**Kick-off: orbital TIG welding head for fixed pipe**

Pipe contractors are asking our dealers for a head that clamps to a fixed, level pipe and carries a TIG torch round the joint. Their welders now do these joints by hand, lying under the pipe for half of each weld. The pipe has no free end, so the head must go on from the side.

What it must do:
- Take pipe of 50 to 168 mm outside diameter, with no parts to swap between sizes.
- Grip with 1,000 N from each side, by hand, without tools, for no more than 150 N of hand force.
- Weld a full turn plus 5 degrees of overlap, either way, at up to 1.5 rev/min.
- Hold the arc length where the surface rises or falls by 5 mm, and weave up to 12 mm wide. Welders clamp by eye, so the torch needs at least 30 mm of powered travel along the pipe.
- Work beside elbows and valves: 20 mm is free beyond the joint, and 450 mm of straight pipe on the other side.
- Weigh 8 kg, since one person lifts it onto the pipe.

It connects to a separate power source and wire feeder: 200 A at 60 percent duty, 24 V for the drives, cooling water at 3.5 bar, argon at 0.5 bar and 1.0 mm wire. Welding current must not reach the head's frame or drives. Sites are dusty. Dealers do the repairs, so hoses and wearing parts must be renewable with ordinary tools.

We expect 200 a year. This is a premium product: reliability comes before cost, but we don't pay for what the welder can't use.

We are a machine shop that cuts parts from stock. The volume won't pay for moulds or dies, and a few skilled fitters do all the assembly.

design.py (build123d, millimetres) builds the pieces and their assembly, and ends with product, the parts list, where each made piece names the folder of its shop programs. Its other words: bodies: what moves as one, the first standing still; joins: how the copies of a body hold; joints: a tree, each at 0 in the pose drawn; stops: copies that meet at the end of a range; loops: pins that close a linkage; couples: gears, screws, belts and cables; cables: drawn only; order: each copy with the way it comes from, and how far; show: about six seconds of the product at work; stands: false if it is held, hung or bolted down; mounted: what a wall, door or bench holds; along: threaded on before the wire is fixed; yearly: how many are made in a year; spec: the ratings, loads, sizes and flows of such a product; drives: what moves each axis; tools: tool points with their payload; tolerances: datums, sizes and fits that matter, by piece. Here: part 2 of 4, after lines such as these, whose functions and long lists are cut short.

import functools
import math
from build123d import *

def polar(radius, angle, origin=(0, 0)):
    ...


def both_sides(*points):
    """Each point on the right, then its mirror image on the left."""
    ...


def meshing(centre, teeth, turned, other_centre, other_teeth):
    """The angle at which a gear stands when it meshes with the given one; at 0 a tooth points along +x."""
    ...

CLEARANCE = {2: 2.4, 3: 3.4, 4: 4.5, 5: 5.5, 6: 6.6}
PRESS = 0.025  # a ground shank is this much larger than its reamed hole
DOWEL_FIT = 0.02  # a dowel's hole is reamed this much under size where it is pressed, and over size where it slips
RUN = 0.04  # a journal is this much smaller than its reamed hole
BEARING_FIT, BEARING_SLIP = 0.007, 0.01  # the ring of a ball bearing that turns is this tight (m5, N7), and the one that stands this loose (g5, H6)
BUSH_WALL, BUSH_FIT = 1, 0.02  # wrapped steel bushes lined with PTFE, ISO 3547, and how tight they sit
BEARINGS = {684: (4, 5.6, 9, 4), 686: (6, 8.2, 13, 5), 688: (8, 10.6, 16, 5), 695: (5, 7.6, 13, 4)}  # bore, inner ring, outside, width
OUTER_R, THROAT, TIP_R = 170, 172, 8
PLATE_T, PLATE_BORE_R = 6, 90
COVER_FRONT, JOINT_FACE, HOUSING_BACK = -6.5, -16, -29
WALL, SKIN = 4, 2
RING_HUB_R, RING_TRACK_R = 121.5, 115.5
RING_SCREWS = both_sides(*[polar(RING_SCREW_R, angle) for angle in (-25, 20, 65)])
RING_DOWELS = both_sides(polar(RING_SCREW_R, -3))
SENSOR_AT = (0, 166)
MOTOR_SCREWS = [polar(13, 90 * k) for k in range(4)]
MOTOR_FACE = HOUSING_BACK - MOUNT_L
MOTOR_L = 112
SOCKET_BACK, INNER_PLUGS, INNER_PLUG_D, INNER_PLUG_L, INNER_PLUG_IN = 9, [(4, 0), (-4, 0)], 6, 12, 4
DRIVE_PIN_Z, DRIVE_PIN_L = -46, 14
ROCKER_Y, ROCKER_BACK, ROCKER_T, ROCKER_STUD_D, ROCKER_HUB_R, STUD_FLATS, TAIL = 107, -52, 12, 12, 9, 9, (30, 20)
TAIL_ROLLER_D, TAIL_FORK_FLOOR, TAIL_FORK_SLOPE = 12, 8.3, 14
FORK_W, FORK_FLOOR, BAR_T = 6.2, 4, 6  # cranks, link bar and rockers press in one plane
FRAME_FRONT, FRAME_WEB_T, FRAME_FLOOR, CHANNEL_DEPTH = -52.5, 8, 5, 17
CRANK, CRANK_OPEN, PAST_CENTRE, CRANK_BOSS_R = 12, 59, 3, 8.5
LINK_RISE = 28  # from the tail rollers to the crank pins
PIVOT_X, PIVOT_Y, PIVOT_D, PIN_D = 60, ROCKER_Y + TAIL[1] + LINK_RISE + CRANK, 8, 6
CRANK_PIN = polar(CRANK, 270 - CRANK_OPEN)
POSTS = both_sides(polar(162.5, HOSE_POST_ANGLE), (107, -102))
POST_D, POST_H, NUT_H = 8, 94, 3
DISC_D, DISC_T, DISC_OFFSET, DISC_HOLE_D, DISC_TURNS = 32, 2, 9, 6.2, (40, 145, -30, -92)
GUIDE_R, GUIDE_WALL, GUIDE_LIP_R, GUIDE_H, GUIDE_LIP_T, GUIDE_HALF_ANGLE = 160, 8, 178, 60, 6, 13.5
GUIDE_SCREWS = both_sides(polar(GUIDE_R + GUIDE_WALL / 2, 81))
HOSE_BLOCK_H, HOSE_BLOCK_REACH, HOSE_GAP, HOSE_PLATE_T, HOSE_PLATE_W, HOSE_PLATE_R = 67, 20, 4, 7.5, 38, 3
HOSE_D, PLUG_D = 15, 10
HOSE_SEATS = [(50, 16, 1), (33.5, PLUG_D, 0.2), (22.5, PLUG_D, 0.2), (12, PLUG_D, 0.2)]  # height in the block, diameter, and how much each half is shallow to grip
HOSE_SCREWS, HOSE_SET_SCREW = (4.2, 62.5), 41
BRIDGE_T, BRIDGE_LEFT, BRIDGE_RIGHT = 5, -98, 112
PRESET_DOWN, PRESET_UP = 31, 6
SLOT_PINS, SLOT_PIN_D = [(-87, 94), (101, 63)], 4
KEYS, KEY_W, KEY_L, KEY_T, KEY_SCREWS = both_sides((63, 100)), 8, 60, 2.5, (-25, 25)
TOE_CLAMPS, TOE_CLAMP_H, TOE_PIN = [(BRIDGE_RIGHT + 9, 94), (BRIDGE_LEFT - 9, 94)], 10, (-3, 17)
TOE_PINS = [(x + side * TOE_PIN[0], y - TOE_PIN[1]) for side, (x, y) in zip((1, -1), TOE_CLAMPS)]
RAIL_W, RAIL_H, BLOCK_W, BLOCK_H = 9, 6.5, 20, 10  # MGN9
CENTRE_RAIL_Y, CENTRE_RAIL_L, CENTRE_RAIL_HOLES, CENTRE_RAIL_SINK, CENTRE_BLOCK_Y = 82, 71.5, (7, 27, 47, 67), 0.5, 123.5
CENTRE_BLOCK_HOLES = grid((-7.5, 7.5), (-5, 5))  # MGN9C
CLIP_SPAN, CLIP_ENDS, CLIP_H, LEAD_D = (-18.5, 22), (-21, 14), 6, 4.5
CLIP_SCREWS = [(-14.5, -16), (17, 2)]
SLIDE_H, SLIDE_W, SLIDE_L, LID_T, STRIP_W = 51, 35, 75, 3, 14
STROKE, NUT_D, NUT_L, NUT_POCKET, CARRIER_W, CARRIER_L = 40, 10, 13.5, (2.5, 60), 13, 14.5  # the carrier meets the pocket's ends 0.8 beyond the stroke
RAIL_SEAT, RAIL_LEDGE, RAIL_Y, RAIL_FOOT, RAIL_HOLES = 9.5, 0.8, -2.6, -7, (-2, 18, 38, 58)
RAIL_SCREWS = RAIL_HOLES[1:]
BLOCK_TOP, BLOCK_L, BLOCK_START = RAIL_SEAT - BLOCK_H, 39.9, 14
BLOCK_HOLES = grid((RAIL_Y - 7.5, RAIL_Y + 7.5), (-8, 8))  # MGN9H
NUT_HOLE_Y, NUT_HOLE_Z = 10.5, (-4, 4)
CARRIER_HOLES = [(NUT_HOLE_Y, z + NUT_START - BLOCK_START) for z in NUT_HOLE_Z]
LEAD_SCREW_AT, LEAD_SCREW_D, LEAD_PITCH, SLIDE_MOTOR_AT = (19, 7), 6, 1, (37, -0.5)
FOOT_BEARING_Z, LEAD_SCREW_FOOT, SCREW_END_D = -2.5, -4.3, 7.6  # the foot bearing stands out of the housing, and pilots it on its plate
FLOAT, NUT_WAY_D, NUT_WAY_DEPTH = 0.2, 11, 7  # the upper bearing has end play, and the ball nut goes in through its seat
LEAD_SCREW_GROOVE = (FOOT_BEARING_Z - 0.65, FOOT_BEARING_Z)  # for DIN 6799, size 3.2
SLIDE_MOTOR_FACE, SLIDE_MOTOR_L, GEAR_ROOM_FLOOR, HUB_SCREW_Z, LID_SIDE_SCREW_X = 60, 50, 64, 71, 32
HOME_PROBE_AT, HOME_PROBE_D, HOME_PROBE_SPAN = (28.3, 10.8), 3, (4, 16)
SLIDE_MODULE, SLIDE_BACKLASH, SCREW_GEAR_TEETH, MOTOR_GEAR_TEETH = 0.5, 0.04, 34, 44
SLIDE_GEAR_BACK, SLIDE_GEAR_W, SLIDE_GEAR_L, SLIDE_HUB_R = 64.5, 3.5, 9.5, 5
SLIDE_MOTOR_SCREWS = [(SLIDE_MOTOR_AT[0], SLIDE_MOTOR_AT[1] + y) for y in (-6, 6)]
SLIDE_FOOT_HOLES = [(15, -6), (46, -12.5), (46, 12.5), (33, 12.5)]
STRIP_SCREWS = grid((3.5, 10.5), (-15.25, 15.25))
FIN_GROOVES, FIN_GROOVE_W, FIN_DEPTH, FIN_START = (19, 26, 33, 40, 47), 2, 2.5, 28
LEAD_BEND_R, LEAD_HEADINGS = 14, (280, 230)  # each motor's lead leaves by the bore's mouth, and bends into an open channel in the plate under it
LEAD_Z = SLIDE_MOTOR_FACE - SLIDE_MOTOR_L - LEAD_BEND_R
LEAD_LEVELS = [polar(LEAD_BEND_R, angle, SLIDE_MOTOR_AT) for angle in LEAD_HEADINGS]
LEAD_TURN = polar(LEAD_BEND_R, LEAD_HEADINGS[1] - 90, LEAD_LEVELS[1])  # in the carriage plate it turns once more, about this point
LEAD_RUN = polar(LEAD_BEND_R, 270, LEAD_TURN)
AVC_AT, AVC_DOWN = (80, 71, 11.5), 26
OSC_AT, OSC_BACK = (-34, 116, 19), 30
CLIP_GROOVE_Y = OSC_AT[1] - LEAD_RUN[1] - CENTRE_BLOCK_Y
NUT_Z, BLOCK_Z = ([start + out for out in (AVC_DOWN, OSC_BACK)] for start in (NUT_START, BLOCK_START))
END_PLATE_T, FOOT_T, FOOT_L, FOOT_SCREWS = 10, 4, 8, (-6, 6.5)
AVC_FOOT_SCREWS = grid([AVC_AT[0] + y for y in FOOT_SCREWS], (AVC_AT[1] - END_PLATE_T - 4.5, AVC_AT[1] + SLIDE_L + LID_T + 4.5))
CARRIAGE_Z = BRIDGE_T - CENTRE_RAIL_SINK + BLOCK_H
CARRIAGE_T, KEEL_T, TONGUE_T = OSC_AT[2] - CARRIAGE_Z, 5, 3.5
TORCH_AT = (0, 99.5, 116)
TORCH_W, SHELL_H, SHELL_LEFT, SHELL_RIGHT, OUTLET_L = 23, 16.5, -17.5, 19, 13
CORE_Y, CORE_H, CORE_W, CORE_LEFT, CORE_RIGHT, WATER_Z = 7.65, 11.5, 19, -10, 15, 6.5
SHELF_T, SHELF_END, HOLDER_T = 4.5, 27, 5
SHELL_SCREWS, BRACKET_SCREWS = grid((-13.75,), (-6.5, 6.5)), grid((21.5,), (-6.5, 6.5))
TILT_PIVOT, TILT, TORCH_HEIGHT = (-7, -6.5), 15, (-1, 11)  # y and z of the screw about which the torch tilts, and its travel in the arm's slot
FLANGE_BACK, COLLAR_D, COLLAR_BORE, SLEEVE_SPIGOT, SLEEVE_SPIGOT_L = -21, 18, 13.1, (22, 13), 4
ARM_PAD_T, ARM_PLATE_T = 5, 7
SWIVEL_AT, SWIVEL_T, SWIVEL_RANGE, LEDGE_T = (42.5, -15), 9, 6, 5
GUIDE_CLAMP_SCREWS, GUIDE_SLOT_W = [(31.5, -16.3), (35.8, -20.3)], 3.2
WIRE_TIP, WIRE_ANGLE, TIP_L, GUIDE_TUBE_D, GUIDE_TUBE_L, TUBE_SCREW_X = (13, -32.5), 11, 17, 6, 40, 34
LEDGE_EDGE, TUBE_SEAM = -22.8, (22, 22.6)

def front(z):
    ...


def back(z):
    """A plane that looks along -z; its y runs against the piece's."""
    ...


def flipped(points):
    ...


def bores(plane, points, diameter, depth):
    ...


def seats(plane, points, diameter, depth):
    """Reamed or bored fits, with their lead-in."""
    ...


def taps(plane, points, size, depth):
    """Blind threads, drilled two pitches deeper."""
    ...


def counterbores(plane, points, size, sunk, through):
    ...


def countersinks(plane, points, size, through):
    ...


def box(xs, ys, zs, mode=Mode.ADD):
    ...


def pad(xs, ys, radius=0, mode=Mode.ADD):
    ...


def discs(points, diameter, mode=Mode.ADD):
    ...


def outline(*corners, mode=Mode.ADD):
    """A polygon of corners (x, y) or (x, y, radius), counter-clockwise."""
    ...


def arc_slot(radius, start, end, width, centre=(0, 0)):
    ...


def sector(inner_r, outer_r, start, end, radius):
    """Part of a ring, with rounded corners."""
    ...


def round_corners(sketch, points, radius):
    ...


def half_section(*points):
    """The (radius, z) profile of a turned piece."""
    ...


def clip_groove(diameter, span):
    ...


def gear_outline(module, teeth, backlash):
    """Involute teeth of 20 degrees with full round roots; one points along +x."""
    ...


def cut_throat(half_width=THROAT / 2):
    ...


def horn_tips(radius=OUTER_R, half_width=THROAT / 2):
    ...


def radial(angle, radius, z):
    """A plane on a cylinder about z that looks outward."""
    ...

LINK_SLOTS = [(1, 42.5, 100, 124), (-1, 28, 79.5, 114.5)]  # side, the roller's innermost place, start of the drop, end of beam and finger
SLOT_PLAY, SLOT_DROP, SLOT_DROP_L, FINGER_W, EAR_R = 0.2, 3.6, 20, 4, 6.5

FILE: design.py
@functools.cache
def make_link_bar():
    """About the tail rollers' line. Its beam presses the rollers down, and the finger under each lifts it.
    The fingers drop where a large pipe's jaws would else be drawn against the housing's bore."""
    sole, floor = TAIL_ROLLER_D / 2, -TAIL_ROLLER_D / 2 - SLOT_PLAY
    bottom, dropped, halves = floor - FINGER_W, floor - SLOT_DROP, []
    for side, inner, drop, end in LINK_SLOTS:
        root, tip = inner - sole, drop + SLOT_DROP_L
        corners = [(drop + 6, bottom, 20), (tip, dropped - 2.5, 6), (end, dropped - 2.5, 1), (end, dropped, 1), (tip, dropped, 6.5), (drop, floor, 20),
                   (root, floor, sole), (root, sole, sole), (end, sole, 0.5), (end - 4, sole + 7, 6), (PIVOT_X, LINK_RISE)]
        halves += [(side * x, *rest) for x, *rest in corners][::side]
    with BuildPart() as bar:
        with BuildSketch() as shape:
            outline(*halves)
            discs(both_sides((PIVOT_X, LINK_RISE)), 2 * EAR_R)
            fillet([corner for corner in shape.vertices() if corner.Y > LINK_RISE - 5 and abs(corner.X) < PIVOT_X + 7], 3.2)
        extrude(amount=BAR_T / 2, both=True)
        seats(front(BAR_T / 2), both_sides((PIVOT_X, LINK_RISE)), PIN_D + 2 * BUSH_WALL, BAR_T)
    return bar.part


@functools.cache
def make_tail_roller():
    radius = TAIL_ROLLER_D / 2
    with BuildPart() as roller:
        revolve(half_section((0, 0), (radius - 0.2, 0), (radius, 0.2), (radius, BAR_T - 0.2), (radius - 0.2, BAR_T), (0, BAR_T)))
        seats(front(BAR_T), [(0, 0)], PIN_D + 2 * BUSH_WALL, BAR_T)
    return roller.part


def crank_outline():
    with Locations((CRANK_PIN[0] / 2, CRANK_PIN[1] / 2)):
        SlotCenterToCenter(CRANK, 2 * CRANK_BOSS_R, rotation=270 - CRANK_OPEN)


def crank_cuts(forked):
    """Pivot, pin and the fork that takes the link bar's ear; both holes are reamed before the fork is cut."""
    seats(front(ROCKER_T), [(0, 0)], PIVOT_D + 2 * BUSH_WALL, ROCKER_T)
    seats(front(ROCKER_T), [CRANK_PIN], PIN_D, ROCKER_T)
    if forked:
        box((-3 * CRANK, 3 * CRANK), (-3 * CRANK, FORK_FLOOR), ((ROCKER_T - FORK_W) / 2, (ROCKER_T + FORK_W) / 2), Mode.SUBTRACT)


CRANK_NECK = (-CRANK_BOSS_R, 5)


@functools.cache
def make_lever(forked=True):
    """About its pivot, standing open."""
    tip, knees = [(-58.5, 128), (-62.5, 121.5)], [(CRANK_BOSS_R, 52), (-CRANK_BOSS_R, 61)]
    with BuildPart() as lever:
        with BuildSketch() as shape:
            with BuildLine():
                Polyline(knees[1], (-CRANK_BOSS_R, 0), (CRANK_BOSS_R, 0), knees[0])
                ThreePointArc(knees[0], (-3.5, 74), tip[0])
                Line(*tip)
                ThreePointArc(tip[1], (-28.5, 91), knees[1])
            make_face()
            round_corners(shape, tip, 2.5)
            round_corners(shape, knees, 50)
            crank_outline()
            round_corners(shape, [CRANK_NECK], 5.5)
        extrude(amount=ROCKER_T)
        crank_cuts(forked)
    return lever.part


@functools.cache
def make_idle_arm(forked=True):
    with BuildPart() as arm:
        with BuildSketch() as shape:
            outline((-CRANK_BOSS_R, 0), (CRANK_BOSS_R, 0), (CRANK_BOSS_R, 14, 4), (-CRANK_BOSS_R, 14, 4))
            crank_outline()
            round_corners(shape, [CRANK_NECK], 5.5)
        extrude(amount=ROCKER_T)
        crank_cuts(forked)
    return arm.part


PIN_HEAD, PIN_L = (ROCKER_T + FORK_W) / 2, ROCKER_T - 0.2


@functools.cache
def make_toggle_pin():
    """In double shear, in a crank or a rocker's tail; its thick end is pressed into the fork's first cheek."""
    shank, journal = (PIN_D + PRESS) / 2, (PIN_D - RUN) / 2
    with BuildPart() as pin:
        revolve(half_section((0, 0), (journal - 0.4, 0), (journal, 0.4), (journal, PIN_HEAD), (shank, PIN_HEAD + 0.3), (shank, PIN_L), (0, PIN_L)))
    return pin.part


PIVOT_COLLAR, PIVOT_TOP = ROCKER_BACK - FRAME_FRONT, HOUSING_BACK - FRAME_FRONT - 2


@functools.cache
def make_pivot_stud():
    """Pressed into the frame, and borne by the tie plate at its other end."""
    shank, journal = (PIVOT_D + PRESS) / 2, (PIVOT_D - RUN) / 2
    with BuildPart() as part:
        revolve(half_section((0, -FRAME_WEB_T), (shank - 0.4, -FRAME_WEB_T), (shank, 0.4 - FRAME_WEB_T), (shank, 0), (6.5, 0), (6.5, PIVOT_COLLAR),
                             (journal, PIVOT_COLLAR), (journal, PIVOT_TOP - 0.5), (journal - 0.5, PIVOT_TOP), (0, PIVOT_TOP)))
    return part.part


# ---- Face plate and what stands on it

KEY_HOLES = [(x, y + along) for x, y in KEYS for along in KEY_SCREWS]


@functools.cache
def make_face_plate():
    with BuildPart() as plate:
        with BuildSketch() as shape:
            Circle(OUTER_R)
            Circle(PLATE_BORE_R, mode=Mode.SUBTRACT)
            cut_throat()
            round_corners(shape, horn_tips(), TIP_R)
        extrude(amount=-PLATE_T)
        with BuildSketch(front(-PLATE_T)):
            for start, end, rim in ((-38, 15, 5), (43, 59, 5), (67.5, 112.5, 16), (165, 218, 5)):
                sector(RING_HUB_R + 4, OUTER_R - rim, start, end, 6.5)
        extrude(amount=PLATE_T - SKIN, mode=Mode.SUBTRACT)
        bores(front(0), RING_SCREWS, CLEARANCE[5], PLATE_T)
        bores(front(0), RING_SCREWS, 10.5, 3)
        seats(back(-PLATE_T), flipped(RING_DOWELS), 5 - DOWEL_FIT, PLATE_T)
        bores(front(0), TOE_CLAMPS, 6, PLATE_T)
        countersinks(back(-PLATE_T), flipped(POSTS), 5, PLATE_T)
        seats(front(0), SLOT_PINS + TOE_PINS, SLOT_PIN_D - DOWEL_FIT, PLATE_T)
        bores(front(0), KEY_HOLES, 3, PLATE_T)
        countersinks(back(-PLATE_T), flipped(GUIDE_SCREWS), 4, PLATE_T)
        bores(back(-PLATE_T), flipped([SENSOR_AT]), 4.1, 2)  # home magnet
    return plate.part


POST_NECK, POST_TAP = POST_H + DISC_T + 5.5, 11


@functools.cache
def make_post():
    """It stands on its hexagon, drawn down by a screw from behind the plate."""
    neck = POST_H - NUT_H - 2
    with BuildPart() as post:
        revolve(half_section((0, 0), (5.6, 0), (5.6, NUT_H - 0.4), (5, NUT_H), (POST_D / 2, NUT_H), (POST_D / 2, neck - 1), (3, neck), (3, POST_NECK - 0.6),
                             (2.4, POST_NECK), (0, POST_NECK)))
        with BuildSketch():
            RegularPolygon(5, 6, major_radius=False)
        extrude(amount=POST_NECK, mode=Mode.INTERSECT)
        taps(back(0), [(0, 0)], 5, POST_TAP)
    return post.part


@functools.cache
def make_disc():
    with BuildPart() as disc:
        revolve(half_section((0, 0), (DISC_D / 2, 0), (DISC_D / 2, DISC_T - 0.4), (DISC_D / 2 - 0.4, DISC_T), (0, DISC_T)))
        bores(front(DISC_T), [(-DISC_OFFSET, 0)], DISC_HOLE_D, DISC_T)
    return disc.part


@functools.cache
def make_hose_guide():
    """A curved saddle, about the pipe axis, that bears the wound bundle between the two slide units."""
    half = GUIDE_R * math.sin(math.radians(GUIDE_HALF_ANGLE))
    with BuildPart() as guide:
        with BuildSketch() as shape:
            Circle(GUIDE_LIP_R)
            Circle(GUIDE_R, mode=Mode.SUBTRACT)
            outline((0, 0), polar(2 * GUIDE_R, 90 - GUIDE_HALF_ANGLE), polar(2 * GUIDE_R, 90 + GUIDE_HALF_ANGLE), mode=Mode.INTERSECT)
            round_corners(shape, both_sides(polar(GUIDE_LIP_R, 90 - GUIDE_HALF_ANGLE)), 4)
        extrude(amount=GUIDE_H)
        with BuildSketch(front(GUIDE_LIP_T)):
            pad((-2 * half, 2 * half), (0, 2 * GUIDE_R))
            Circle(GUIDE_R + GUIDE_WALL, mode=Mode.SUBTRACT)
        extrude(amount=GUIDE_H - 2 * GUIDE_LIP_T, mode=Mode.SUBTRACT)
        taps(back(0), flipped(GUIDE_SCREWS), 4, 11.5)
    return guide.part


HOSE_AXIS = HOSE_BLOCK_REACH + HOSE_GAP / 2


def hose_seats(side):
    with BuildSketch(Plane.XZ) as grooves:
        for z, diameter, shallow in HOSE_SEATS:
            discs([(HOSE_AXIS - side * shallow, z)], diameter)
    return grooves.sketch


@functools.cache
def make_hose_block():
    """About its post; +x points away from the pipe."""
    with BuildPart() as block:
        with BuildSketch():
            outline((-12.5, 0, 6), (HOSE_BLOCK_REACH, -18, 1), (HOSE_BLOCK_REACH, 18, 1))
            Circle((POST_D + 0.1) / 2, mode=Mode.SUBTRACT)
        extrude(amount=HOSE_BLOCK_H)
        extrude(hose_seats(-1), amount=25, both=True, mode=Mode.SUBTRACT)
        taps(Plane.YZ.offset(HOSE_BLOCK_REACH), [(0, z) for z in HOSE_SCREWS], 3, 10)
        bores(Plane.YZ.offset(HOSE_BLOCK_REACH), [(0, HOSE_SET_SCREW)], 4, HOSE_BLOCK_REACH)
    return block.part


@functools.cache
def make_hose_plate():
    inside, half = HOSE_BLOCK_REACH + HOSE_GAP, HOSE_PLATE_W / 2
    with BuildPart() as plate:
        with BuildSketch():
            outline((inside, -half), (inside + HOSE_PLATE_T, -half, HOSE_PLATE_R), (inside + HOSE_PLATE_T, half, HOSE_PLATE_R), (inside, half))
        extrude(amount=HOSE_BLOCK_H)
        extrude(hose_seats(1), amount=25, both=True, mode=Mode.SUBTRACT)
        for land in ((0, 6.9), (58.5, HOSE_BLOCK_H)):  # the screws clamp through these
            box((HOSE_BLOCK_REACH, inside), (-5, 5), land)
        counterbores(Plane.YZ.offset(inside + HOSE_PLATE_T), [(0, z) for z in HOSE_SCREWS], 3, 3.2, HOSE_PLATE_T + HOSE_GAP)
    return plate.part


@functools.cache
def make_key():
    with BuildPart() as key:
        with BuildSketch():
            RectangleRounded(KEY_W - RUN, KEY_L, 1)
        extrude(amount=KEY_T)
        countersinks(front(KEY_T), [(0, y) for y in KEY_SCREWS], 3, KEY_T)
    return key.part


@functools.cache
def make_toe_clamp():
    """About its stud; the toe lies on the bridge toward -x and the heel on the face plate."""
    with BuildPart() as clamp:
        with BuildSketch():
            outline(*[(x, y, 1) for x, y in ((-14, -18), (-11, -21), (0, -21), (9, -11), (9, 11), (0, 21), (-11, 21), (-14, 18))])
        extrude(amount=TOE_CLAMP_H)
        box((-15, -8.7), (-22, 22), (0, BRIDGE_T), Mode.SUBTRACT)
        box((-15, 6), (-22, 22), (0, 0.5), Mode.SUBTRACT)
        bores(front(TOE_CLAMP_H), [(0, 0)], CLEARANCE[6], TOE_CLAMP_H)
        bores(front(TOE_CLAMP_H), [TOE_PIN, *flipped([TOE_PIN])], 4.2, TOE_CLAMP_H)
    return clamp.part


PRESET_KNOB_H, PRESET_KNOB_THREAD = 22, 10


@functools.cache
def make_preset_knob():
    with BuildPart() as knob:
        revolve(half_section((0, 0), (7, 0), (7, 2), (11.5, 2), (12, 2.5), (12, PRESET_KNOB_H - 1), (11, PRESET_KNOB_H), (0, PRESET_KNOB_H)))
        taps(back(0), [(0, 0)], 6, PRESET_KNOB_THREAD + 1.5)
    return knob.part


def under_avc(points, origin_y=0):
    """Where points of the AVC unit's block lie in the head's x and y."""
    return [(AVC_AT[0] + y, AVC_AT[1] + BLOCK_Z[0] + z - origin_y) for y, z in points]


@functools.cache
def make_bridge():
    """About the pipe axis, at the setting drawn. Its face and the centre rail's groove are cut in one set-up, and the rail is the master:
    the AVC unit's feet and, through the six holes, the tongue's screws are tightened last, while the carriage is run from end to end."""
    top = CENTRE_RAIL_Y + CENTRE_RAIL_L
    with BuildPart() as bridge:
        with BuildSketch():
            outline((BRIDGE_LEFT, 47, 9), (-80, 47, 6), (-68, 64, 6), (-68, 81.5, 5), (62, 81.5, 8), (70, 47, 2), (BRIDGE_RIGHT, 47, 9),
                    (BRIDGE_RIGHT, 130, 4), (95, 158.5, 4), (62, 158.5, 4), (45, 146, 8), (32, 149, 8), (10, top, 8),
                    (-10, top, 8), (-80, 138, 4), (BRIDGE_LEFT, 128, 3))
            for (x, y), below in zip(SLOT_PINS, (28, PRESET_UP)):
                with Locations((x, y + (PRESET_DOWN - below) / 2)):
                    SlotOverall(PRESET_DOWN + below + SLOT_PIN_D, SLOT_PIN_D + 0.4, rotation=90, mode=Mode.SUBTRACT)
        extrude(amount=BRIDGE_T)
        for x, _ in KEYS:
            box((x - KEY_W / 2, x + KEY_W / 2), (0, 2 * top), (0, KEY_T + 0.2), Mode.SUBTRACT)
        box((-RAIL_W / 2, RAIL_W / 2 + 0.2), (0, 2 * top), (BRIDGE_T - CENTRE_RAIL_SINK, BRIDGE_T), Mode.SUBTRACT)  # the rail lies on its left edge
        bores(front(BRIDGE_T), [(0, CENTRE_RAIL_Y + y) for y in CENTRE_RAIL_HOLES] + AVC_FOOT_SCREWS, 3, BRIDGE_T)
        bores(front(BRIDGE_T), under_avc(BLOCK_HOLES + CARRIER_HOLES), 3.5, BRIDGE_T)
    return bridge.part


@functools.cache
def make_lead_clip():
    """About the centre block, whose screws it covers; it holds the oscillator's lead to the carriage."""
    with BuildPart() as clip:
        with BuildSketch():
            pad(CLIP_SPAN, CLIP_ENDS, 1.5)
        extrude(amount=CLIP_H)
        box(CLIP_SPAN, (CLIP_GROOVE_Y - LEAD_D / 2, CLIP_GROOVE_Y + LEAD_D / 2), (0, LEAD_D - 0.4), Mode.SUBTRACT)
        with BuildSketch():
            pad((-11, 11), (-18, CLIP_GROOVE_Y + 1), 3.2)
        extrude(amount=LEAD_D - 0.4, mode=Mode.SUBTRACT)
        bores(front(CLIP_H), CLIP_SCREWS, CLEARANCE[3], CLIP_H)
    return clip.part


# ---- Slide units

def gear_room(play=0.0):
    pad((24 + play, SLIDE_H - 2 - play), (play - 13, 13 - play), 6 - play)


@functools.cache
def make_slide_housing():
    half, reach = SLIDE_W / 2, CARRIER_W / 2 + 0.3
    with BuildPart() as housing:
        box((0, SLIDE_H), (-half, half), (0, SLIDE_L))
        box((0, RAIL_SEAT - RAIL_LEDGE), (-13, 13), (0, SLIDE_L), Mode.SUBTRACT)
        box((0, RAIL_SEAT), (RAIL_Y - RAIL_W / 2, RAIL_Y + RAIL_W / 2 + 0.2), (0, SLIDE_L), Mode.SUBTRACT)  # the rail lies against one edge of this groove
        with BuildSketch(Plane.YZ):
            pad((LEAD_SCREW_AT[1] - reach, LEAD_SCREW_AT[1] + reach), NUT_POCKET, 3.1)
        extrude(amount=LEAD_SCREW_AT[0] + reach, mode=Mode.SUBTRACT)
        with BuildSketch(front(GEAR_ROOM_FLOOR)):
            gear_room()
            discs([LEAD_SCREW_AT], 19)
        extrude(amount=SLIDE_L, mode=Mode.SUBTRACT)
        for z in FIN_GROOVES:
            with BuildSketch(front(z - FIN_GROOVE_W / 2)):
                pad((FIN_START, SLIDE_H + 1), (-half - 1, half + 1))
                pad((0, SLIDE_H - FIN_DEPTH), (FIN_DEPTH - half, half - FIN_DEPTH), mode=Mode.SUBTRACT)
            extrude(amount=FIN_GROOVE_W, mode=Mode.SUBTRACT)
            for side in (1, -1):
                bores(Plane((FIN_START, side * half, z), z_dir=(0, side, 0)), [(0, 0)], FIN_GROOVE_W, FIN_DEPTH)
        seats(front(GEAR_ROOM_FLOOR), [LEAD_SCREW_AT], BEARINGS[695][2] + BEARING_SLIP, BEARINGS[695][3] + FLOAT)
        bores(front(GEAR_ROOM_FLOOR), [LEAD_SCREW_AT], NUT_WAY_D, NUT_WAY_DEPTH)
        seats(back(0), flipped([LEAD_SCREW_AT]), BEARINGS[684][2] + BEARING_SLIP, FOOT_BEARING_Z + BEARINGS[684][3])
        bores(back(0), flipped([LEAD_SCREW_AT]), SCREW_END_D, NUT_POCKET[0] + 3)
        bores(back(0), flipped([HOME_PROBE_AT]), HOME_PROBE_D + 0.1, HOME_PROBE_SPAN[1])
        bores(back(0), flipped([SLIDE_MOTOR_AT]), 16.5, SLIDE_MOTOR_FACE)
        bores(front(GEAR_ROOM_FLOOR), [SLIDE_MOTOR_AT], 6, 4)
        counterbores(front(GEAR_ROOM_FLOOR), SLIDE_MOTOR_SCREWS, 2, 2, 4)
        taps(back(0), flipped(SLIDE_FOOT_HOLES), 3, 8)
        taps(front(SLIDE_L), STRIP_SCREWS, 2, 6)
        taps(Plane((RAIL_SEAT, RAIL_Y, 0), x_dir=(0, 0, 1), z_dir=(-1, 0, 0)), [(z, 0) for z in RAIL_SCREWS], 3, 6)
        bores(Plane.YZ.offset(SLIDE_H), [(SLIDE_MOTOR_AT[1], HUB_SCREW_Z)], CLEARANCE[3], 3)
        bores(Plane.ZX.offset(half), [(HUB_SCREW_Z, LID_SIDE_SCREW_X)], CLEARANCE[3], 6)
        with BuildSketch(Plane.ZX.offset(half)):
            with Locations((HUB_SCREW_Z, LEAD_SCREW_AT[0] + 1)):
                SlotOverall(8, 3, rotation=90)  # reaches the set screw of the lead screw's gear
        extrude(amount=-6, mode=Mode.SUBTRACT)
    return housing.part


LID_TAPS = [(Plane.YZ.offset(SLIDE_H - 2.1), (SLIDE_MOTOR_AT[1], HUB_SCREW_Z - SLIDE_L), 7, True),
            (Plane.ZX.offset(12.9), (HUB_SCREW_Z - SLIDE_L, LID_SIDE_SCREW_X), 4.5, False)]  # face, place, depth, and whether it goes through


@functools.cache
def make_slide_lid():
    """In the housing's axes, from its top."""
    spigot = SLIDE_L - SLIDE_GEAR_BACK - SLIDE_GEAR_W - 0.5
    with BuildPart() as lid:
        box((STRIP_W, SLIDE_H), (-SLIDE_W / 2, SLIDE_W / 2), (0, LID_T))
        with BuildSketch():
            gear_room(0.1)
            pad((0, 26), (-SLIDE_W, SLIDE_W), mode=Mode.SUBTRACT)
        extrude(amount=-spigot)
        bores(back(-spigot), flipped([SLIDE_MOTOR_AT]), 11, spigot)
        for face, place, depth, _ in LID_TAPS:
            taps(face, [place], 3, depth)
    return lid.part


@functools.cache
def make_end_strip():
    with BuildPart() as strip:
        box((0, STRIP_W - 0.1), (-SLIDE_W / 2, SLIDE_W / 2), (0, LID_T))
        bores(front(LID_T), STRIP_SCREWS, CLEARANCE[2] - 0.2, LID_T)
    return strip.part


BRIDGE_FACE = BRIDGE_T - AVC_AT[2]


def foot_outline(z_root, way):
    """The lug by which the AVC unit stands on the bridge."""
    left, right, toe = FOOT_SCREWS[0] - 4, FOOT_SCREWS[1] + 4, z_root + way * FOOT_L
    with BuildSketch(Plane.YZ.offset(BRIDGE_FACE)) as lug:
        outline(*[(left, z_root), (right, z_root), (right, toe, 3), (left, toe, 3)][::way])
    return lug.sketch


@functools.cache
def foot_room(turned):
    """What the plate under a slide unit leaves free: for the end of rail and block, and the leads of motor and home probe."""
    floor, width = LEAD_Z - LEAD_D / 2 - 0.2, LEAD_D + 0.4
    with BuildPart() as room:
        with BuildSketch():
            pad((BLOCK_TOP - 1.5, RAIL_SEAT + 0.3), (RAIL_Y - BLOCK_W / 2 - 0.3, RAIL_Y + BLOCK_W / 2 + 1), 1.6)
        extrude(amount=RAIL_FOOT - 0.2)
        with BuildSketch():
            if turned:
                SlotCenterPoint(polar(LEAD_BEND_R / 2, LEAD_HEADINGS[1], SLIDE_MOTOR_AT), LEAD_LEVELS[1], width)
                arc_slot(LEAD_BEND_R, 270, LEAD_HEADINGS[1] + 90, width, LEAD_TURN)
                pad((-20, LEAD_RUN[0]), (LEAD_RUN[1] - width / 2, LEAD_RUN[1] + width / 2), 1.6)
                pad((-20, LEAD_LEVELS[1][0] + 2), (-SLIDE_W, LEAD_RUN[1]))
            else:
                SlotCenterPoint(LEAD_LEVELS[0], SLIDE_MOTOR_AT, width)
            SlotCenterPoint([sum(pair) / 2 for pair in zip(SLIDE_MOTOR_AT, HOME_PROBE_AT)], HOME_PROBE_AT, HOME_PROBE_D + 0.4)
        extrude(amount=floor)
    return room.part


def foot_bearing_seat(plane, point):
    seats(plane, [point], BEARINGS[684][2] + BEARING_SLIP, -FOOT_BEARING_Z)
    bores(plane, [point], SCREW_END_D, 0.5 - LEAD_SCREW_FOOT)


@functools.cache
def make_end_plate():
    """In the AVC housing's axes, under its foot end."""
    with BuildPart() as plate:
        box((BRIDGE_FACE, SLIDE_H), (-SLIDE_W / 2, SLIDE_W / 2), (-END_PLATE_T, 0))
        extrude(foot_outline(-END_PLATE_T, -1), amount=FOOT_T, dir=(1, 0, 0))
        counterbores(back(-END_PLATE_T), flipped(SLIDE_FOOT_HOLES), 3, 4, END_PLATE_T)
        add(foot_room(False), mode=Mode.SUBTRACT)
        foot_bearing_seat(front(0), LEAD_SCREW_AT)
        bores(Plane.YZ.offset(BRIDGE_FACE + FOOT_T), [(y, -END_PLATE_T - 4.5) for y in FOOT_SCREWS], CLEARANCE[3], FOOT_T)
    return plate.part


@functools.cache
def make_rear_foot():
    """Takes the end strip's place on the AVC unit."""
    with BuildPart() as foot:
        box((BRIDGE_FACE, STRIP_W - 0.1), (-SLIDE_W / 2, SLIDE_W / 2), (0, LID_T))
        extrude(foot_outline(LID_T, 1), amount=FOOT_T, dir=(1, 0, 0))
        bores(front(LID_T), STRIP_SCREWS, CLEARANCE[2] - 0.2, LID_T)
        bores(Plane.YZ.offset(BRIDGE_FACE + FOOT_T), [(y, LID_T + 4.5) for y in FOOT_SCREWS], CLEARANCE[3], FOOT_T)
    return foot.part


LEAD_FLAT, MOTOR_FLAT = 1.6, 1.2
CARRIER_MAGNET = Plane((CARRIER_W / 2, HOME_PROBE_AT[1] - LEAD_SCREW_AT[1], 0), z_dir=(1, 0, 0))


@functools.cache
def make_nut_carrier():
    """About the ball screw; its arm reaches past the block to the carriage, and a magnet in its sole passes the home probe."""
    top, half, (screw_x, screw_y) = BLOCK_TOP - LEAD_SCREW_AT[0], CARRIER_W / 2, LEAD_SCREW_AT
    with BuildPart() as carrier:
        with BuildSketch(Plane.YZ.offset(top)):
            RectangleRounded(CARRIER_W, CARRIER_L, 1.5)
        extrude(amount=half - top)
        box((top, RAIL_SEAT + 0.5 - screw_x), (-CARRIER_W, RAIL_Y + BLOCK_W / 2 + 0.3 - screw_y), (-CARRIER_L, CARRIER_L), Mode.SUBTRACT)
        seats(front(CARRIER_L / 2), [(0, 0)], NUT_D + 0.03, NUT_L)
        bores(front(CARRIER_L / 2), [(0, 0)], LEAD_SCREW_D + 0.5, CARRIER_L)
        taps(Plane((top, NUT_HOLE_Y - screw_y, 0), x_dir=(0, 0, 1), z_dir=(-1, 0, 0)), [(z, 0) for z in NUT_HOLE_Z], 2, 5.5)
        bores(CARRIER_MAGNET, [(0, 0)], 3.1, 1)
    return carrier.part


def slide_gear(teeth, bore, turned):
    """Its set screw stands at the angle turned from +x."""
    with BuildPart() as gear:
        extrude(gear_outline(SLIDE_MODULE, teeth, SLIDE_BACKLASH), amount=SLIDE_GEAR_W, dir=(0, 0, 1))
        with BuildSketch(front(SLIDE_GEAR_W)):
            Circle(SLIDE_HUB_R)
        extrude(amount=SLIDE_GEAR_L - SLIDE_GEAR_W)
        bores(front(SLIDE_GEAR_L), [(0, 0)], bore, SLIDE_GEAR_L)
        bores(radial(turned, SLIDE_HUB_R, HUB_SCREW_Z - SLIDE_GEAR_BACK), [(0, 0)], 3, SLIDE_HUB_R)
    return gear.part


SCREW_GEAR_TURN = meshing(SLIDE_MOTOR_AT, MOTOR_GEAR_TEETH, 0, LEAD_SCREW_AT, SCREW_GEAR_TEETH)


@functools.cache
def make_screw_gear():
    return slide_gear(SCREW_GEAR_TEETH, 4, 90 - SCREW_GEAR_TURN)


@functools.cache
def make_motor_gear():
    return slide_gear(MOTOR_GEAR_TEETH, 3, 0)


OSC_ON_CARRIAGE = Pos(OSC_AT[0], OSC_AT[1] - CENTRE_BLOCK_Y, CARRIAGE_T) * Rot(0, 0, 180)
OSC_HOLES = [(OSC_AT[0] - x, OSC_AT[1] - y - CENTRE_BLOCK_Y) for x, y in SLIDE_FOOT_HOLES]
TONGUE_TOP = AVC_AT[2] + BLOCK_TOP - CARRIAGE_Z


@functools.cache
def make_carriage_plate():
    """About the top of the centre rail's block. Its tongue steps down under the AVC unit, and a keel makes both blocks share the torch's moment."""
    near, far = OSC_AT[1] - SLIDE_W / 2 - 1 - CENTRE_BLOCK_Y, OSC_AT[1] + SLIDE_W / 2 - CENTRE_BLOCK_Y
    left, step, tunnel, tongue = OSC_AT[0] - SLIDE_H - 1, AVC_AT[0] - SLIDE_W / 2 - 1, BLOCK_W / 2 + 1, (near + 1.5, near + 25.5)
    with BuildPart() as plate:
        with BuildSketch(front(-KEEL_T)):
            pad((left, step), (near, far), 2)
        extrude(amount=KEEL_T + CARRIAGE_T)
        with BuildSketch():
            pad((-tunnel, tunnel), (2 * near, 2 * far))
            pad((OSC_AT[0] + 6, step - 7), (2 * near, near + 7), 6.5)
        extrude(amount=-KEEL_T, mode=Mode.SUBTRACT)
        box((step - 7, step), tongue, (TONGUE_TOP - TONGUE_T, 0))
        with BuildSketch(front(TONGUE_TOP)):
            outline((step, tongue[0]), (AVC_AT[0] + 13.5, tongue[0], 2), (AVC_AT[0] + 13.5, tongue[1], 2), (step, tongue[1]))
        extrude(amount=-TONGUE_T)
        add(OSC_ON_CARRIAGE * foot_room(True), mode=Mode.SUBTRACT)
        foot_bearing_seat(front(CARRIAGE_T), (OSC_AT[0] - LEAD_SCREW_AT[0], OSC_AT[1] - LEAD_SCREW_AT[1] - CENTRE_BLOCK_Y))
        counterbores(front(CARRIAGE_T), CENTRE_BLOCK_HOLES, 3, CARRIAGE_T - TONGUE_T, CARRIAGE_T)
        countersinks(back(-KEEL_T), flipped(OSC_HOLES), 3, KEEL_T + CARRIAGE_T)
        for size, holes in ((3, BLOCK_HOLES), (2, CARRIER_HOLES)):
            bores(front(TONGUE_TOP), under_avc(holes, CENTRE_BLOCK_Y), CLEARANCE[size], TONGUE_T)
        taps(front(CARRIAGE_T), CLIP_SCREWS, 3, 5.5)
    return plate.part


ARM_AT = (OSC_AT[0] - BLOCK_TOP, OSC_AT[1], OSC_AT[2] + BLOCK_Z[1])
ARM_PIVOT = (TORCH_AT[1] + TILT_PIVOT[0] - ARM_AT[1], TORCH_AT[2] + TILT_PIVOT[1] - ARM_AT[2])
ARM_FACE = SHELL_LEFT - HOLDER_T - ARM_AT[0]


@functools.cache
def make_torch_arm():
    """About the oscillator's block: x is the head's y, y its z. It is of laminate, and insulates torch and wire guide from the head.
    One screw in its slot sets the torch's height and tilt."""
    with BuildPart() as arm:
        with BuildSketch():
            outline((-17, -12, 2), (16, -12, 2), (16, 34, 3), (-17, 34))
        extrude(amount=ARM_PAD_T)
        with BuildSketch(front(ARM_FACE - ARM_PLATE_T)):
            outline((-30, 28, 3), (-17, 15, 3), (-3, 15, 3), (6, 26, 3), (6, 34), (-8, 34, 3.5), (-8, 61, 3), (-26, 61, 3), (-30, 57, 3))
        extrude(amount=ARM_PLATE_T)
        for size, holes in ((3, BLOCK_HOLES), (2, CARRIER_HOLES)):
            counterbores(front(ARM_PAD_T), [(-y, z) for y, z in holes], size, ARM_PAD_T - TONGUE_T, ARM_PAD_T)
        with BuildSketch(front(ARM_FACE)):
            with Locations((ARM_PIVOT[0] + sum(TORCH_HEIGHT) / 2, ARM_PIVOT[1])):
                SlotCenterToCenter(TORCH_HEIGHT[1] - TORCH_HEIGHT[0], 4.1)
        extrude(amount=-ARM_FACE, mode=Mode.SUBTRACT)
    return arm.part


# ---- Torch and wire guide

def along_y(y):
    """A plane that looks along +y, with the torch's x and z as (x, -z)."""
    return Plane((0, y, 0), x_dir=(1, 0, 0), z_dir=(0, 1, 0))


def along_x(x):
    return Plane.YZ.offset(x)

@functools.cache
def make_torch_holder():
    left = SHELL_LEFT - HOLDER_T
    with BuildPart() as holder:
        with BuildSketch():
            outline((left, -12.5), (SHELL_LEFT, -12.5), (SHELL_LEFT, -SHELF_T), (SHELF_END, -SHELF_T), (SHELF_END, 0), (SHELL_LEFT, 0), (SHELL_LEFT, 13), (left, 13))
        extrude(amount=TORCH_W / 2, both=True)
        box((left, SHELL_LEFT), (-12.5, 13), (FLANGE_BACK, 0))
        bores(along_y(0), [(0, 0)], COLLAR_D, SHELF_T)
        bores(along_y(0), SHELL_SCREWS, CLEARANCE[3], SHELF_T)
        bores(along_y(0), BRACKET_SCREWS, 3, SHELF_T)
        bores(along_x(SHELL_LEFT), [TILT_PIVOT], 4, HOLDER_T)
    return holder.part


def core_section(play):
    with Locations((CORE_Y, 0)):
        RectangleRounded(CORE_H + 2 * play, CORE_W + 2 * play, 3 + play)


@functools.cache
def make_torch_shell():
    """Its collar lines the holder's bore, and the insulator telescopes into it: 9 mm of creepage from the core to the holder."""
    with BuildPart() as shell:
        box((SHELL_LEFT + 0.1, SHELL_RIGHT), (0, SHELL_H), (-TORCH_W / 2, TORCH_W / 2))
        with BuildSketch(along_x(CORE_LEFT)):
            core_section(0.1)
        extrude(amount=SHELL_RIGHT - CORE_LEFT, mode=Mode.SUBTRACT)
        with BuildSketch(along_y(0)):
            Circle((COLLAR_D - 0.1) / 2)
        extrude(amount=0.1 - SHELF_T)
        bores(along_y(SHELL_H), [(0, 0)], 10, SHELL_H)
        bores(along_y(CORE_Y), [(0, 0)], COLLAR_BORE, CORE_Y + SHELF_T)
        taps(Plane.XZ, SHELL_SCREWS, 3, 8.5)
    return shell.part


WAYS = [(CORE_Y, z) for z in (-WATER_Z, 0, WATER_Z)]
CROSS_WAY_X, NIPPLE_DEPTH = -6.5, 4


@functools.cache
def make_torch_core():
    """Gas enters by the middle way; water runs in by one outer way, across behind the thread, and out by the other"""
    with BuildPart() as core:
        with BuildSketch(along_x(CORE_LEFT)):
            core_section(0)
        extrude(amount=CORE_RIGHT - CORE_LEFT)
        bores(along_y(SHELL_H), [(0, 0)], 8, SHELL_H)
        bores(along_x(CORE_RIGHT), WAYS[::2], 3, CORE_RIGHT - CROSS_WAY_X + 1.5)
        bores(along_x(CORE_RIGHT), WAYS[1:2], 3, CORE_RIGHT)
        bores(along_x(CORE_RIGHT), WAYS, 4, NIPPLE_DEPTH)
        bores(front(CORE_W / 2), [(CROSS_WAY_X, CORE_Y)], 3, CORE_W / 2 + WATER_Z)
    return core.part


NIPPLE_START, OUTLET_END = CORE_RIGHT - NIPPLE_DEPTH, SHELL_RIGHT + OUTLET_L
NIPPLE_L, NIPPLE_THREAD_L, GAS_NIPPLE_L, NIPPLE_BORE, NIPPLE_FOOT_D = 31.5, 6, 40, 2.5, 3.9
GAS_GROOVES = [(GAS_NIPPLE_L - back - 0.8, GAS_NIPPLE_L - back) for back in (1.5, 3.3)]


@functools.cache
def make_nipple():
    """Stands out of the outlet block and takes a union nut M5. The faces that the nut draws together seal the water and carry the current"""
    with BuildPart() as nipple:
        revolve(half_section((NIPPLE_BORE / 2, 0), (NIPPLE_FOOT_D / 2, 0), (NIPPLE_FOOT_D / 2, NIPPLE_DEPTH), (2.5, NIPPLE_DEPTH), (2.5, NIPPLE_L - 0.5),
                             (2, NIPPLE_L), (NIPPLE_BORE / 2, NIPPLE_L)))
    return nipple.part


@functools.cache
def make_gas_nipple():
    """Reaches past the two union nuts, where its hose has room for two rings of lock wire"""
    with BuildPart() as nipple:
        revolve(half_section((NIPPLE_BORE / 2, 0), (NIPPLE_FOOT_D / 2, 0), (NIPPLE_FOOT_D / 2, NIPPLE_DEPTH), (2, NIPPLE_DEPTH), (2, GAS_NIPPLE_L - 0.8),
                             (1.75, GAS_NIPPLE_L), (NIPPLE_BORE / 2, GAS_NIPPLE_L)))
        for span in GAS_GROOVES:
            clip_groove(3.6, span)
    return nipple.part


@functools.cache
def make_water_plug():
    with BuildPart() as plug:
        Cylinder(1.45, 1.4, align=(Align.CENTER, Align.CENTER, Align.MAX))
    return plug.part


@functools.cache
def make_outlet_block():
    """It goes on over the bare nipples and is potted; the hoses come afterwards."""
    with BuildPart() as block:
        with BuildSketch(along_x(SHELL_RIGHT)):
            half = TORCH_W / 2 - 0.5
            outline((0.5, 3 - half), (3.5, -half), (17.5, -half, 1), (17.5, half, 1), (3.5, half), (0.5, half - 3))
        extrude(amount=OUTLET_L)
        box((CORE_RIGHT, SHELL_RIGHT), (CORE_Y - CORE_H / 2, CORE_Y + CORE_H / 2), (-3.5, 3.5))
        with BuildSketch(along_x(OUTLET_END)):
            sleeve_section(0)
        extrude(amount=SLEEVE_SPIGOT_L)
        for ways, diameter in ((WAYS[::2], 5.1), (WAYS[1:2], 4.1)):
            bores(along_x(OUTLET_END + SLEEVE_SPIGOT_L), ways, diameter, OUTLET_END + SLEEVE_SPIGOT_L - CORE_RIGHT)
    return block.part


def sleeve_section(wall):
    with Locations((CORE_Y, 0)):
        SlotOverall(SLEEVE_SPIGOT[0] + 2 * wall - 0.2, SLEEVE_SPIGOT[1] + 2 * wall, rotation=90)


INSULATOR_FACE, INSULATOR_R = -SHELF_T - 2, 11.5


@functools.cache
def make_insulator():
    sleeve, top = (COLLAR_BORE - 0.1) / 2, CORE_Y - CORE_H / 2 - 0.1
    with BuildPart() as ring:
        revolve(half_section((5, INSULATOR_FACE), (INSULATOR_R, INSULATOR_FACE), (INSULATOR_R, -SHELF_T), (sleeve, -SHELF_T), (sleeve, top - 0.3),
                             (sleeve - 0.3, top), (5, top)))
    return ring.part


BRACKET_T, LUG_T = 5, 7


@functools.cache
def make_wire_bracket():
    """Slots under the shelf's screws set the wire sideways."""
    under, left = -SHELF_T - BRACKET_T, 16
    with BuildPart() as bracket:
        box((left, SHELF_END), (under, -SHELF_T), (-34, TORCH_W / 2))
        box((SHELF_END, 36), (under, -SHELF_T), (-34, 0))
        with BuildSketch():
            outline((SHELF_END, -SHELF_T), (SHELF_END, under), (38, SWIVEL_AT[1] - 4.5, 3), (SWIVEL_AT[0] + 4.5, SWIVEL_AT[1] - 4.5, 3),
                    (SWIVEL_AT[0] + 4.5, under, 3), (36, -SHELF_T))
        extrude(amount=-LUG_T)
        with BuildSketch(along_y(-SHELF_T)):
            with Locations(*BRACKET_SCREWS):
                SlotOverall(6.4, CLEARANCE[3], rotation=90)
            pad((26, 33.5), (LUG_T + 4, 30), 2)
            discs([(BRACKET_SCREWS[0][0] - 1, 23)], 3.5)
        extrude(amount=-BRACKET_T, mode=Mode.SUBTRACT)
        bores(front(0), [SWIVEL_AT], 3, LUG_T)
    return bracket.part


@functools.cache
def make_wire_swivel():
    with BuildPart() as swivel:
        with BuildSketch():
            outline((28.8, -1.5, 1), (28.8, LEDGE_EDGE, 1), (39, LEDGE_EDGE), (50, -22, 1), (50, -13, 1), (46.5, -13, 1.6), (46.5, -7, 1), (37.5, -6.5, 3), (33, -2, 6))
        extrude(amount=SWIVEL_T + 2)
        box((25, 39), (-25, -13), (LEDGE_T, SWIVEL_T + 2), Mode.SUBTRACT)
        box((39, 52), (-25, -11), (SWIVEL_T - 1, SWIVEL_T + 2), Mode.SUBTRACT)
        with BuildSketch(front(SWIVEL_T - 1)):
            with Locations((50, -15.5), (50, -19)):
                SlotOverall(8.5, 1.6)
        extrude(amount=-0.6, mode=Mode.SUBTRACT)
        bores(front(SWIVEL_T + 2), [SWIVEL_AT], 3.2, SWIVEL_T + 2)
        bores(front(SWIVEL_T + 2), [(31.3, -4.3)], 2, SWIVEL_T + 2)
        bores(front(LEDGE_T), GUIDE_CLAMP_SCREWS, 3, LEDGE_T)
    return swivel.part


def on_wire(along):
    """A plane on the wire's line, so far back from the guide's tip, that looks toward the liner."""
    return Plane((*polar(along, WIRE_ANGLE, WIRE_TIP), 0), x_dir=(0, 0, 1), z_dir=(*polar(1, WIRE_ANGLE), 0))


TUBE_SCREW_ALONG = (TUBE_SCREW_X - WIRE_TIP[0]) / math.cos(math.radians(WIRE_ANGLE))


def under_wire(distance):
    """A plane beside the guide tube that looks toward the pipe."""
    return Plane((*polar(distance, WIRE_ANGLE - 90, polar(TUBE_SCREW_ALONG, WIRE_ANGLE, WIRE_TIP)), 0), x_dir=(0, 0, 1), z_dir=(*polar(1, WIRE_ANGLE - 90), 0))


@functools.cache
def make_guide_clamp():
    """Slots set the wire's height; a set screw holds the guide tube."""
    with BuildPart() as clamp:
        with BuildSketch(front(-5)):
            outline((29.8, -34.5, 1), (38.9, -33.3, 1), (38.9, -13.5, 1), (28, -13.5, 1), (28, -22))
        extrude(amount=SWIVEL_T + 5)
        box((25, 40), (LEDGE_EDGE - 0.2, -13), (-5, LEDGE_T), Mode.SUBTRACT)
        with BuildSketch(front(LEDGE_T)):
            with Locations(*[(x, y + 0.5) for x, y in GUIDE_CLAMP_SCREWS]):
                SlotOverall(GUIDE_SLOT_W + 1, GUIDE_SLOT_W, rotation=90)
            with Locations(GUIDE_CLAMP_SCREWS[0]):  # the upper slot runs out of the edge, under its screw's head
                Rectangle(GUIDE_SLOT_W, GUIDE_SLOT_W, align=(Align.CENTER, Align.MIN))
        extrude(amount=SWIVEL_T, mode=Mode.SUBTRACT)
        bores(on_wire(TUBE_SCREW_ALONG + 10), [(0, 0)], GUIDE_TUBE_D + 0.1, 20)
        bores(under_wire(8), [(0, 0)], 3, 8)
    return clamp.part


@functools.cache
def make_guide_tube():
    radius = GUIDE_TUBE_D / 2
    with BuildPart() as tube:
        revolve(half_section((1.65, 0), (radius - 0.3, 0), (radius, 0.3), (radius, GUIDE_TUBE_L - 0.6), (radius - 0.6, GUIDE_TUBE_L), (1.65, GUIDE_TUBE_L)))
        bores(back(0), [(0, 0)], 4, 6.5)
        clip_groove(GUIDE_TUBE_D - 0.4, TUBE_SEAM)
    return tube.part


# ---- Standard parts

def hex_socket(plane, across, depth):
    with BuildSketch(plane) as socket:
        RegularPolygon(across / 2, 6, major_radius=False)
    extrude(socket.sketch, amount=-depth, mode=Mode.SUBTRACT)


def shank(size, length):
    return [(0, -length), (0.38 * size, -length), (size / 2, 0.12 * size - length)]


@functools.cache
def make_cap_screw(size, length):
    head, key = {2: (3.8, 1.5), 3: (5.5, 2.5), 4: (7, 3), 5: (8.5, 4)}[size]
    with BuildPart() as screw:
        revolve(half_section(*shank(size, length), (size / 2, 0), (head / 2, 0), (head / 2, 0.9 * size), (head / 2 - 0.1 * size, size), (0, size)))
        hex_socket(front(size), key, 0.55 * size)
    return screw.part


@functools.cache
def make_button_screw(size, length):
    head, height, key = {3: (5.7, 1.65, 2), 4: (7.6, 2.2, 2.5), 5: (9.5, 2.75, 3)}[size]
    with BuildPart() as screw:
        with BuildSketch(Plane.XZ):
            with BuildLine():
                Polyline((0.22 * head, height), (0, height), *shank(size, length), (size / 2, 0), (head / 2, 0), (head / 2, 0.15 * height))
                ThreePointArc((head / 2, 0.15 * height), (0.38 * head, 0.66 * height), (0.22 * head, height))
            make_face()
        revolve()
        hex_socket(front(height), key, 0.6 * height)
    return screw.part


@functools.cache
def make_countersunk_screw(size, length):
    with BuildPart() as screw:
        revolve(half_section(*shank(size, length), (size / 2, -0.62 * size), (1.12 * size, 0), (0, 0)))
        hex_socket(front(0), {3: 2, 4: 2.5, 5: 3}[size], 0.4 * size)
    return screw.part


@functools.cache
def make_set_screw(size, length):
    with BuildPart() as screw:
        revolve(half_section(*shank(size, length), (size / 2, 0), (0, 0)))
        hex_socket(front(0), size / 2, 0.39 * min(length, 1.5 * size))
    return screw.part


@functools.cache
def make_dowel(diameter, length):
    with BuildPart() as dowel:
        Cylinder(diameter / 2, length, align=(Align.CENTER, Align.CENTER, Align.MIN))
        chamfer(dowel.edges().filter_by(GeomType.CIRCLE), 0.1 * diameter)
    return dowel.part


@functools.cache
def make_ring(bore, outside, width):
    """A washer, or one ring of a ball bearing."""
    with BuildPart() as ring:
        revolve(half_section((bore / 2, 0), (outside / 2, 0), (outside / 2, width), (bore / 2, width)))
    return ring.part


def make_bush(bore, length):
    return make_ring(bore, bore + 2 * BUSH_WALL + BUSH_FIT, length)


def make_inner_ring(number):
    bore, inner, _, width = BEARINGS[number]
    return make_ring(bore, inner, width)


def make_outer_ring(number):
    _, inner, outside, width = BEARINGS[number]
    return make_ring(inner + 0.2, outside, width)


@functools.cache
def make_e_clip(groove):
    """Open toward -y."""
    outside, thickness = {3.2: (7, 0.6), 5: (11, 0.7)}[groove]
    with BuildPart() as clip:
        with BuildSketch():
            Circle(outside / 2)
            Circle(groove / 2, mode=Mode.SUBTRACT)
            pad((-0.42 * groove, 0.42 * groove), (-outside, 0), mode=Mode.SUBTRACT)
        extrude(amount=thickness)
    return clip.part


@functools.cache
def make_nut(size, across, height, dome=0):
    with BuildPart() as nut:
        with BuildSketch():
            RegularPolygon(across / 2, 6, major_radius=False)
        extrude(amount=height)
        revolve(half_section((0, 0), (across / 2, 0), (0.58 * across, 0.06 * across), (0.58 * across, height - 0.06 * across),
                             (across / 2, height), (0, height)), mode=Mode.INTERSECT)
        if dome:
            radius = 0.475 * across
            with BuildSketch(Plane.XZ):
                with BuildLine():
                    Polyline((0, dome), (0, height), (radius, height), (radius, dome - radius))
                    RadiusArc((radius, dome - radius), (0, dome), -radius)
                make_face()
            revolve()
        bores(back(0), [(0, 0)], size, 0.6 * dome or height)
    return nut.part


@functools.cache
def make_turned(*profile):
    with BuildPart() as part:
        revolve(half_section(*profile))
    return part.part


@functools.cache
def make_o_ring():
    with BuildPart() as ring:
        Torus(4.5, 0.5)
    return ring.part


# ---- Bought units

@functools.cache
def make_orbit_motor():
    """From the gearhead's face: gearhead, motor and encoder; four M3 on a circle of 26."""
    with BuildPart() as motor:
        revolve(half_section((4.1, 3), (10.48, 3), (10.48, 0), (16, 0), (16, -50), (15, -50), (15, 12 - MOTOR_L), (14, 12 - MOTOR_L),
                             (14, -MOTOR_L), (0, -MOTOR_L), (0, -6), (4.1, -6)))
        bores(front(0), MOTOR_SCREWS, 3, 5.5)
    return motor.part


@functools.cache
def make_orbit_motor_shaft():
    with BuildPart() as shaft:
        revolve(half_section((0, -5.9), (4, -5.9), (4, 15.5), (3.5, 16), (0, 16)))
        bores(radial(90, 4, DRIVE_PIN_Z - MOTOR_FACE), [(0, 0)], 3 + DOWEL_FIT, 8)
    return shaft.part


@functools.cache
def make_slide_motor():
    with BuildPart() as motor:
        revolve(half_section((1.55, 1.5), (2.98, 1.5), (2.98, 0), (8, 0), (8, 8 - SLIDE_MOTOR_L), (7.5, 8 - SLIDE_MOTOR_L), (7.5, -SLIDE_MOTOR_L),
                             (0, -SLIDE_MOTOR_L), (0, -4), (1.55, -4)))
        bores(front(0), [(0, y - SLIDE_MOTOR_AT[1]) for _, y in SLIDE_MOTOR_SCREWS], 2, 4)
    return motor.part


@functools.cache
def make_slide_motor_shaft():
    with BuildPart() as shaft:
        revolve(half_section((0, -3.9), (1.49, -3.9), (1.49, 13.5), (0, 13.5)))
        box((MOTOR_FLAT, 2), (-2, 2), (6, 14), Mode.SUBTRACT)
    return shaft.part


@functools.cache
def make_lead_screw():
    """A ball screw with its ends finished to order; its groove is not drawn. The foot bearing, between shoulder and clip, takes the thrust
    both ways, and the other one floats in its seat."""
    foot, head = ((BEARINGS[number][0] + BEARING_FIT) / 2 for number in (684, 695))
    shoulder, body, end, top = FOOT_BEARING_Z + BEARINGS[684][3], LEAD_SCREW_D / 2, 2 - RUN / 2, SLIDE_GEAR_BACK + SLIDE_GEAR_L
    with BuildPart() as screw:
        revolve(half_section((0, LEAD_SCREW_FOOT), (foot - 0.3, LEAD_SCREW_FOOT), (foot, LEAD_SCREW_FOOT + 0.3), (foot, shoulder), (2.6, shoulder),
                             (2.6, NUT_POCKET[0]), (body, NUT_POCKET[0] + 0.4), (body, NUT_POCKET[1]), (head, NUT_POCKET[1]), (head, SLIDE_GEAR_BACK - 0.3),
                             (head - 0.3, SLIDE_GEAR_BACK), (end, SLIDE_GEAR_BACK), (end, top - 0.3), (end - 0.3, top), (0, top)))
        clip_groove(3.2, LEAD_SCREW_GROOVE)
        box((-3, 3), (LEAD_FLAT, 3), (HUB_SCREW_Z - 3, top), Mode.SUBTRACT)
    return screw.part


@functools.cache
def make_rail(length, holes):
    """An MGN9 guide rail, lying along +y."""
    with BuildPart() as rail:
        box((-RAIL_W / 2, RAIL_W / 2), (0, length), (0, RAIL_H))
        for side in (1, -1):
            box((side * (RAIL_W / 2 - 0.6), side * RAIL_W), (0, length), (RAIL_H - 2.4, RAIL_H - 1.2), Mode.SUBTRACT)
        bores(front(RAIL_H), [(0, y) for y in holes], 3.5, RAIL_H)
        bores(front(RAIL_H), [(0, y) for y in holes], 6, 3.5)
    return rail.part


@functools.cache
def make_rail_block(length, holes):
    with BuildPart() as block:
        box((-BLOCK_W / 2, BLOCK_W / 2), (-length / 2, length / 2), (2, BLOCK_H))
        box((-RAIL_W / 2 - 0.03, RAIL_W / 2 + 0.03), (-length, length), (0, RAIL_H + 0.1), Mode.SUBTRACT)
        for side in (1, -1):
            box((side * (RAIL_W / 2 - 0.55), side * RAIL_W / 1.9), (-length / 2, length / 2), (RAIL_H - 2.37, RAIL_H - 1.23))
        bores(front(BLOCK_H), holes, 3, 3)
    return block.part


@functools.cache
def make_socket():
    """Orbit motor and home sensor plug into its back."""
    with BuildPart() as socket:
        revolve(half_section((0, SOCKET_BACK), (8, SOCKET_BACK), (8, -3), (10, -3), (10, -6), (8.5, -6), (8.5, -17), (7, -17), (7, -8), (0, -8)))
        seats(front(SOCKET_BACK), INNER_PLUGS, INNER_PLUG_D - 0.02, INNER_PLUG_IN)
    return socket.part


UNION_THREAD_L, UNION_NUT_L, HOSE_END_X, SLEEVE_END = 5, 7.5, 52, (62, CORE_Y + 3, 0)
UNION_X = NIPPLE_START + NIPPLE_L - UNION_THREAD_L


@functools.cache
def make_hose_end():
    """Union nut, swivel tail and crimped ferrule, drawn as one."""
    with BuildPart() as end:
        with BuildSketch():
            RegularPolygon(3.5, 6, major_radius=False)
        extrude(amount=UNION_NUT_L)
        with BuildSketch(front(UNION_NUT_L)):
            Circle(3.2)
        extrude(amount=HOSE_END_X - UNION_X - UNION_NUT_L)
        bores(back(0), [(0, 0)], 5, UNION_THREAD_L)
        bores(back(0), [(0, 0)], NIPPLE_BORE, HOSE_END_X)
    return end.part


@functools.cache
def make_hose_sleeve():
    """As it lies stretched over the outlet block's spigot, the live union nuts and the end of the hoses' cover."""
    with BuildPart() as sleeve:
        for wall, mode in ((1, Mode.ADD), (-0.04, Mode.SUBTRACT)):
            with BuildSketch(along_x(HOSE_END_X + 1)) as oval:
                sleeve_section(wall)
            extrude(oval.sketch, amount=OUTLET_END - HOSE_END_X - 1, mode=mode)
            with BuildSketch(along_x(SLEEVE_END[0])) as mouth:
                with Locations(SLEEVE_END[1:]):
                    SlotOverall(HOSE_D + 2 * wall + 0.5, HOSE_D + 2 * wall - 0.5, rotation=90)
            loft([oval.sketch.face(), mouth.sketch.face()], ruled=True, mode=mode)
    return sleeve.part


SLIDE_BLOCK_HOLES = tuple((y - RAIL_Y, z) for y, z in BLOCK_HOLES)
CORE_BOTTOM, CORE_TOP = CORE_Y - CORE_H / 2, CORE_Y + CORE_H / 2


@functools.cache
def make_collet_body():
    """Screws into the core and takes the nozzle; the gas leaves by four cross holes."""
    with BuildPart() as body:
        revolve(half_section((1.22, -18), (3.5, -18), (3.5, -12), (5, -12), (5, INSULATOR_FACE), (4.95, INSULATOR_FACE), (4.95, CORE_BOTTOM), (4, CORE_BOTTOM),
                             (4, CORE_BOTTOM + 4), (3, CORE_BOTTOM + 4), (3, -15), (2.2, -15), (2.2, -16), (1.22, -16)))
        for angle in (0, 90):
            bores(radial(angle, 4, -13.5), [(0, 0)], 1.8, 8)
    return body.part
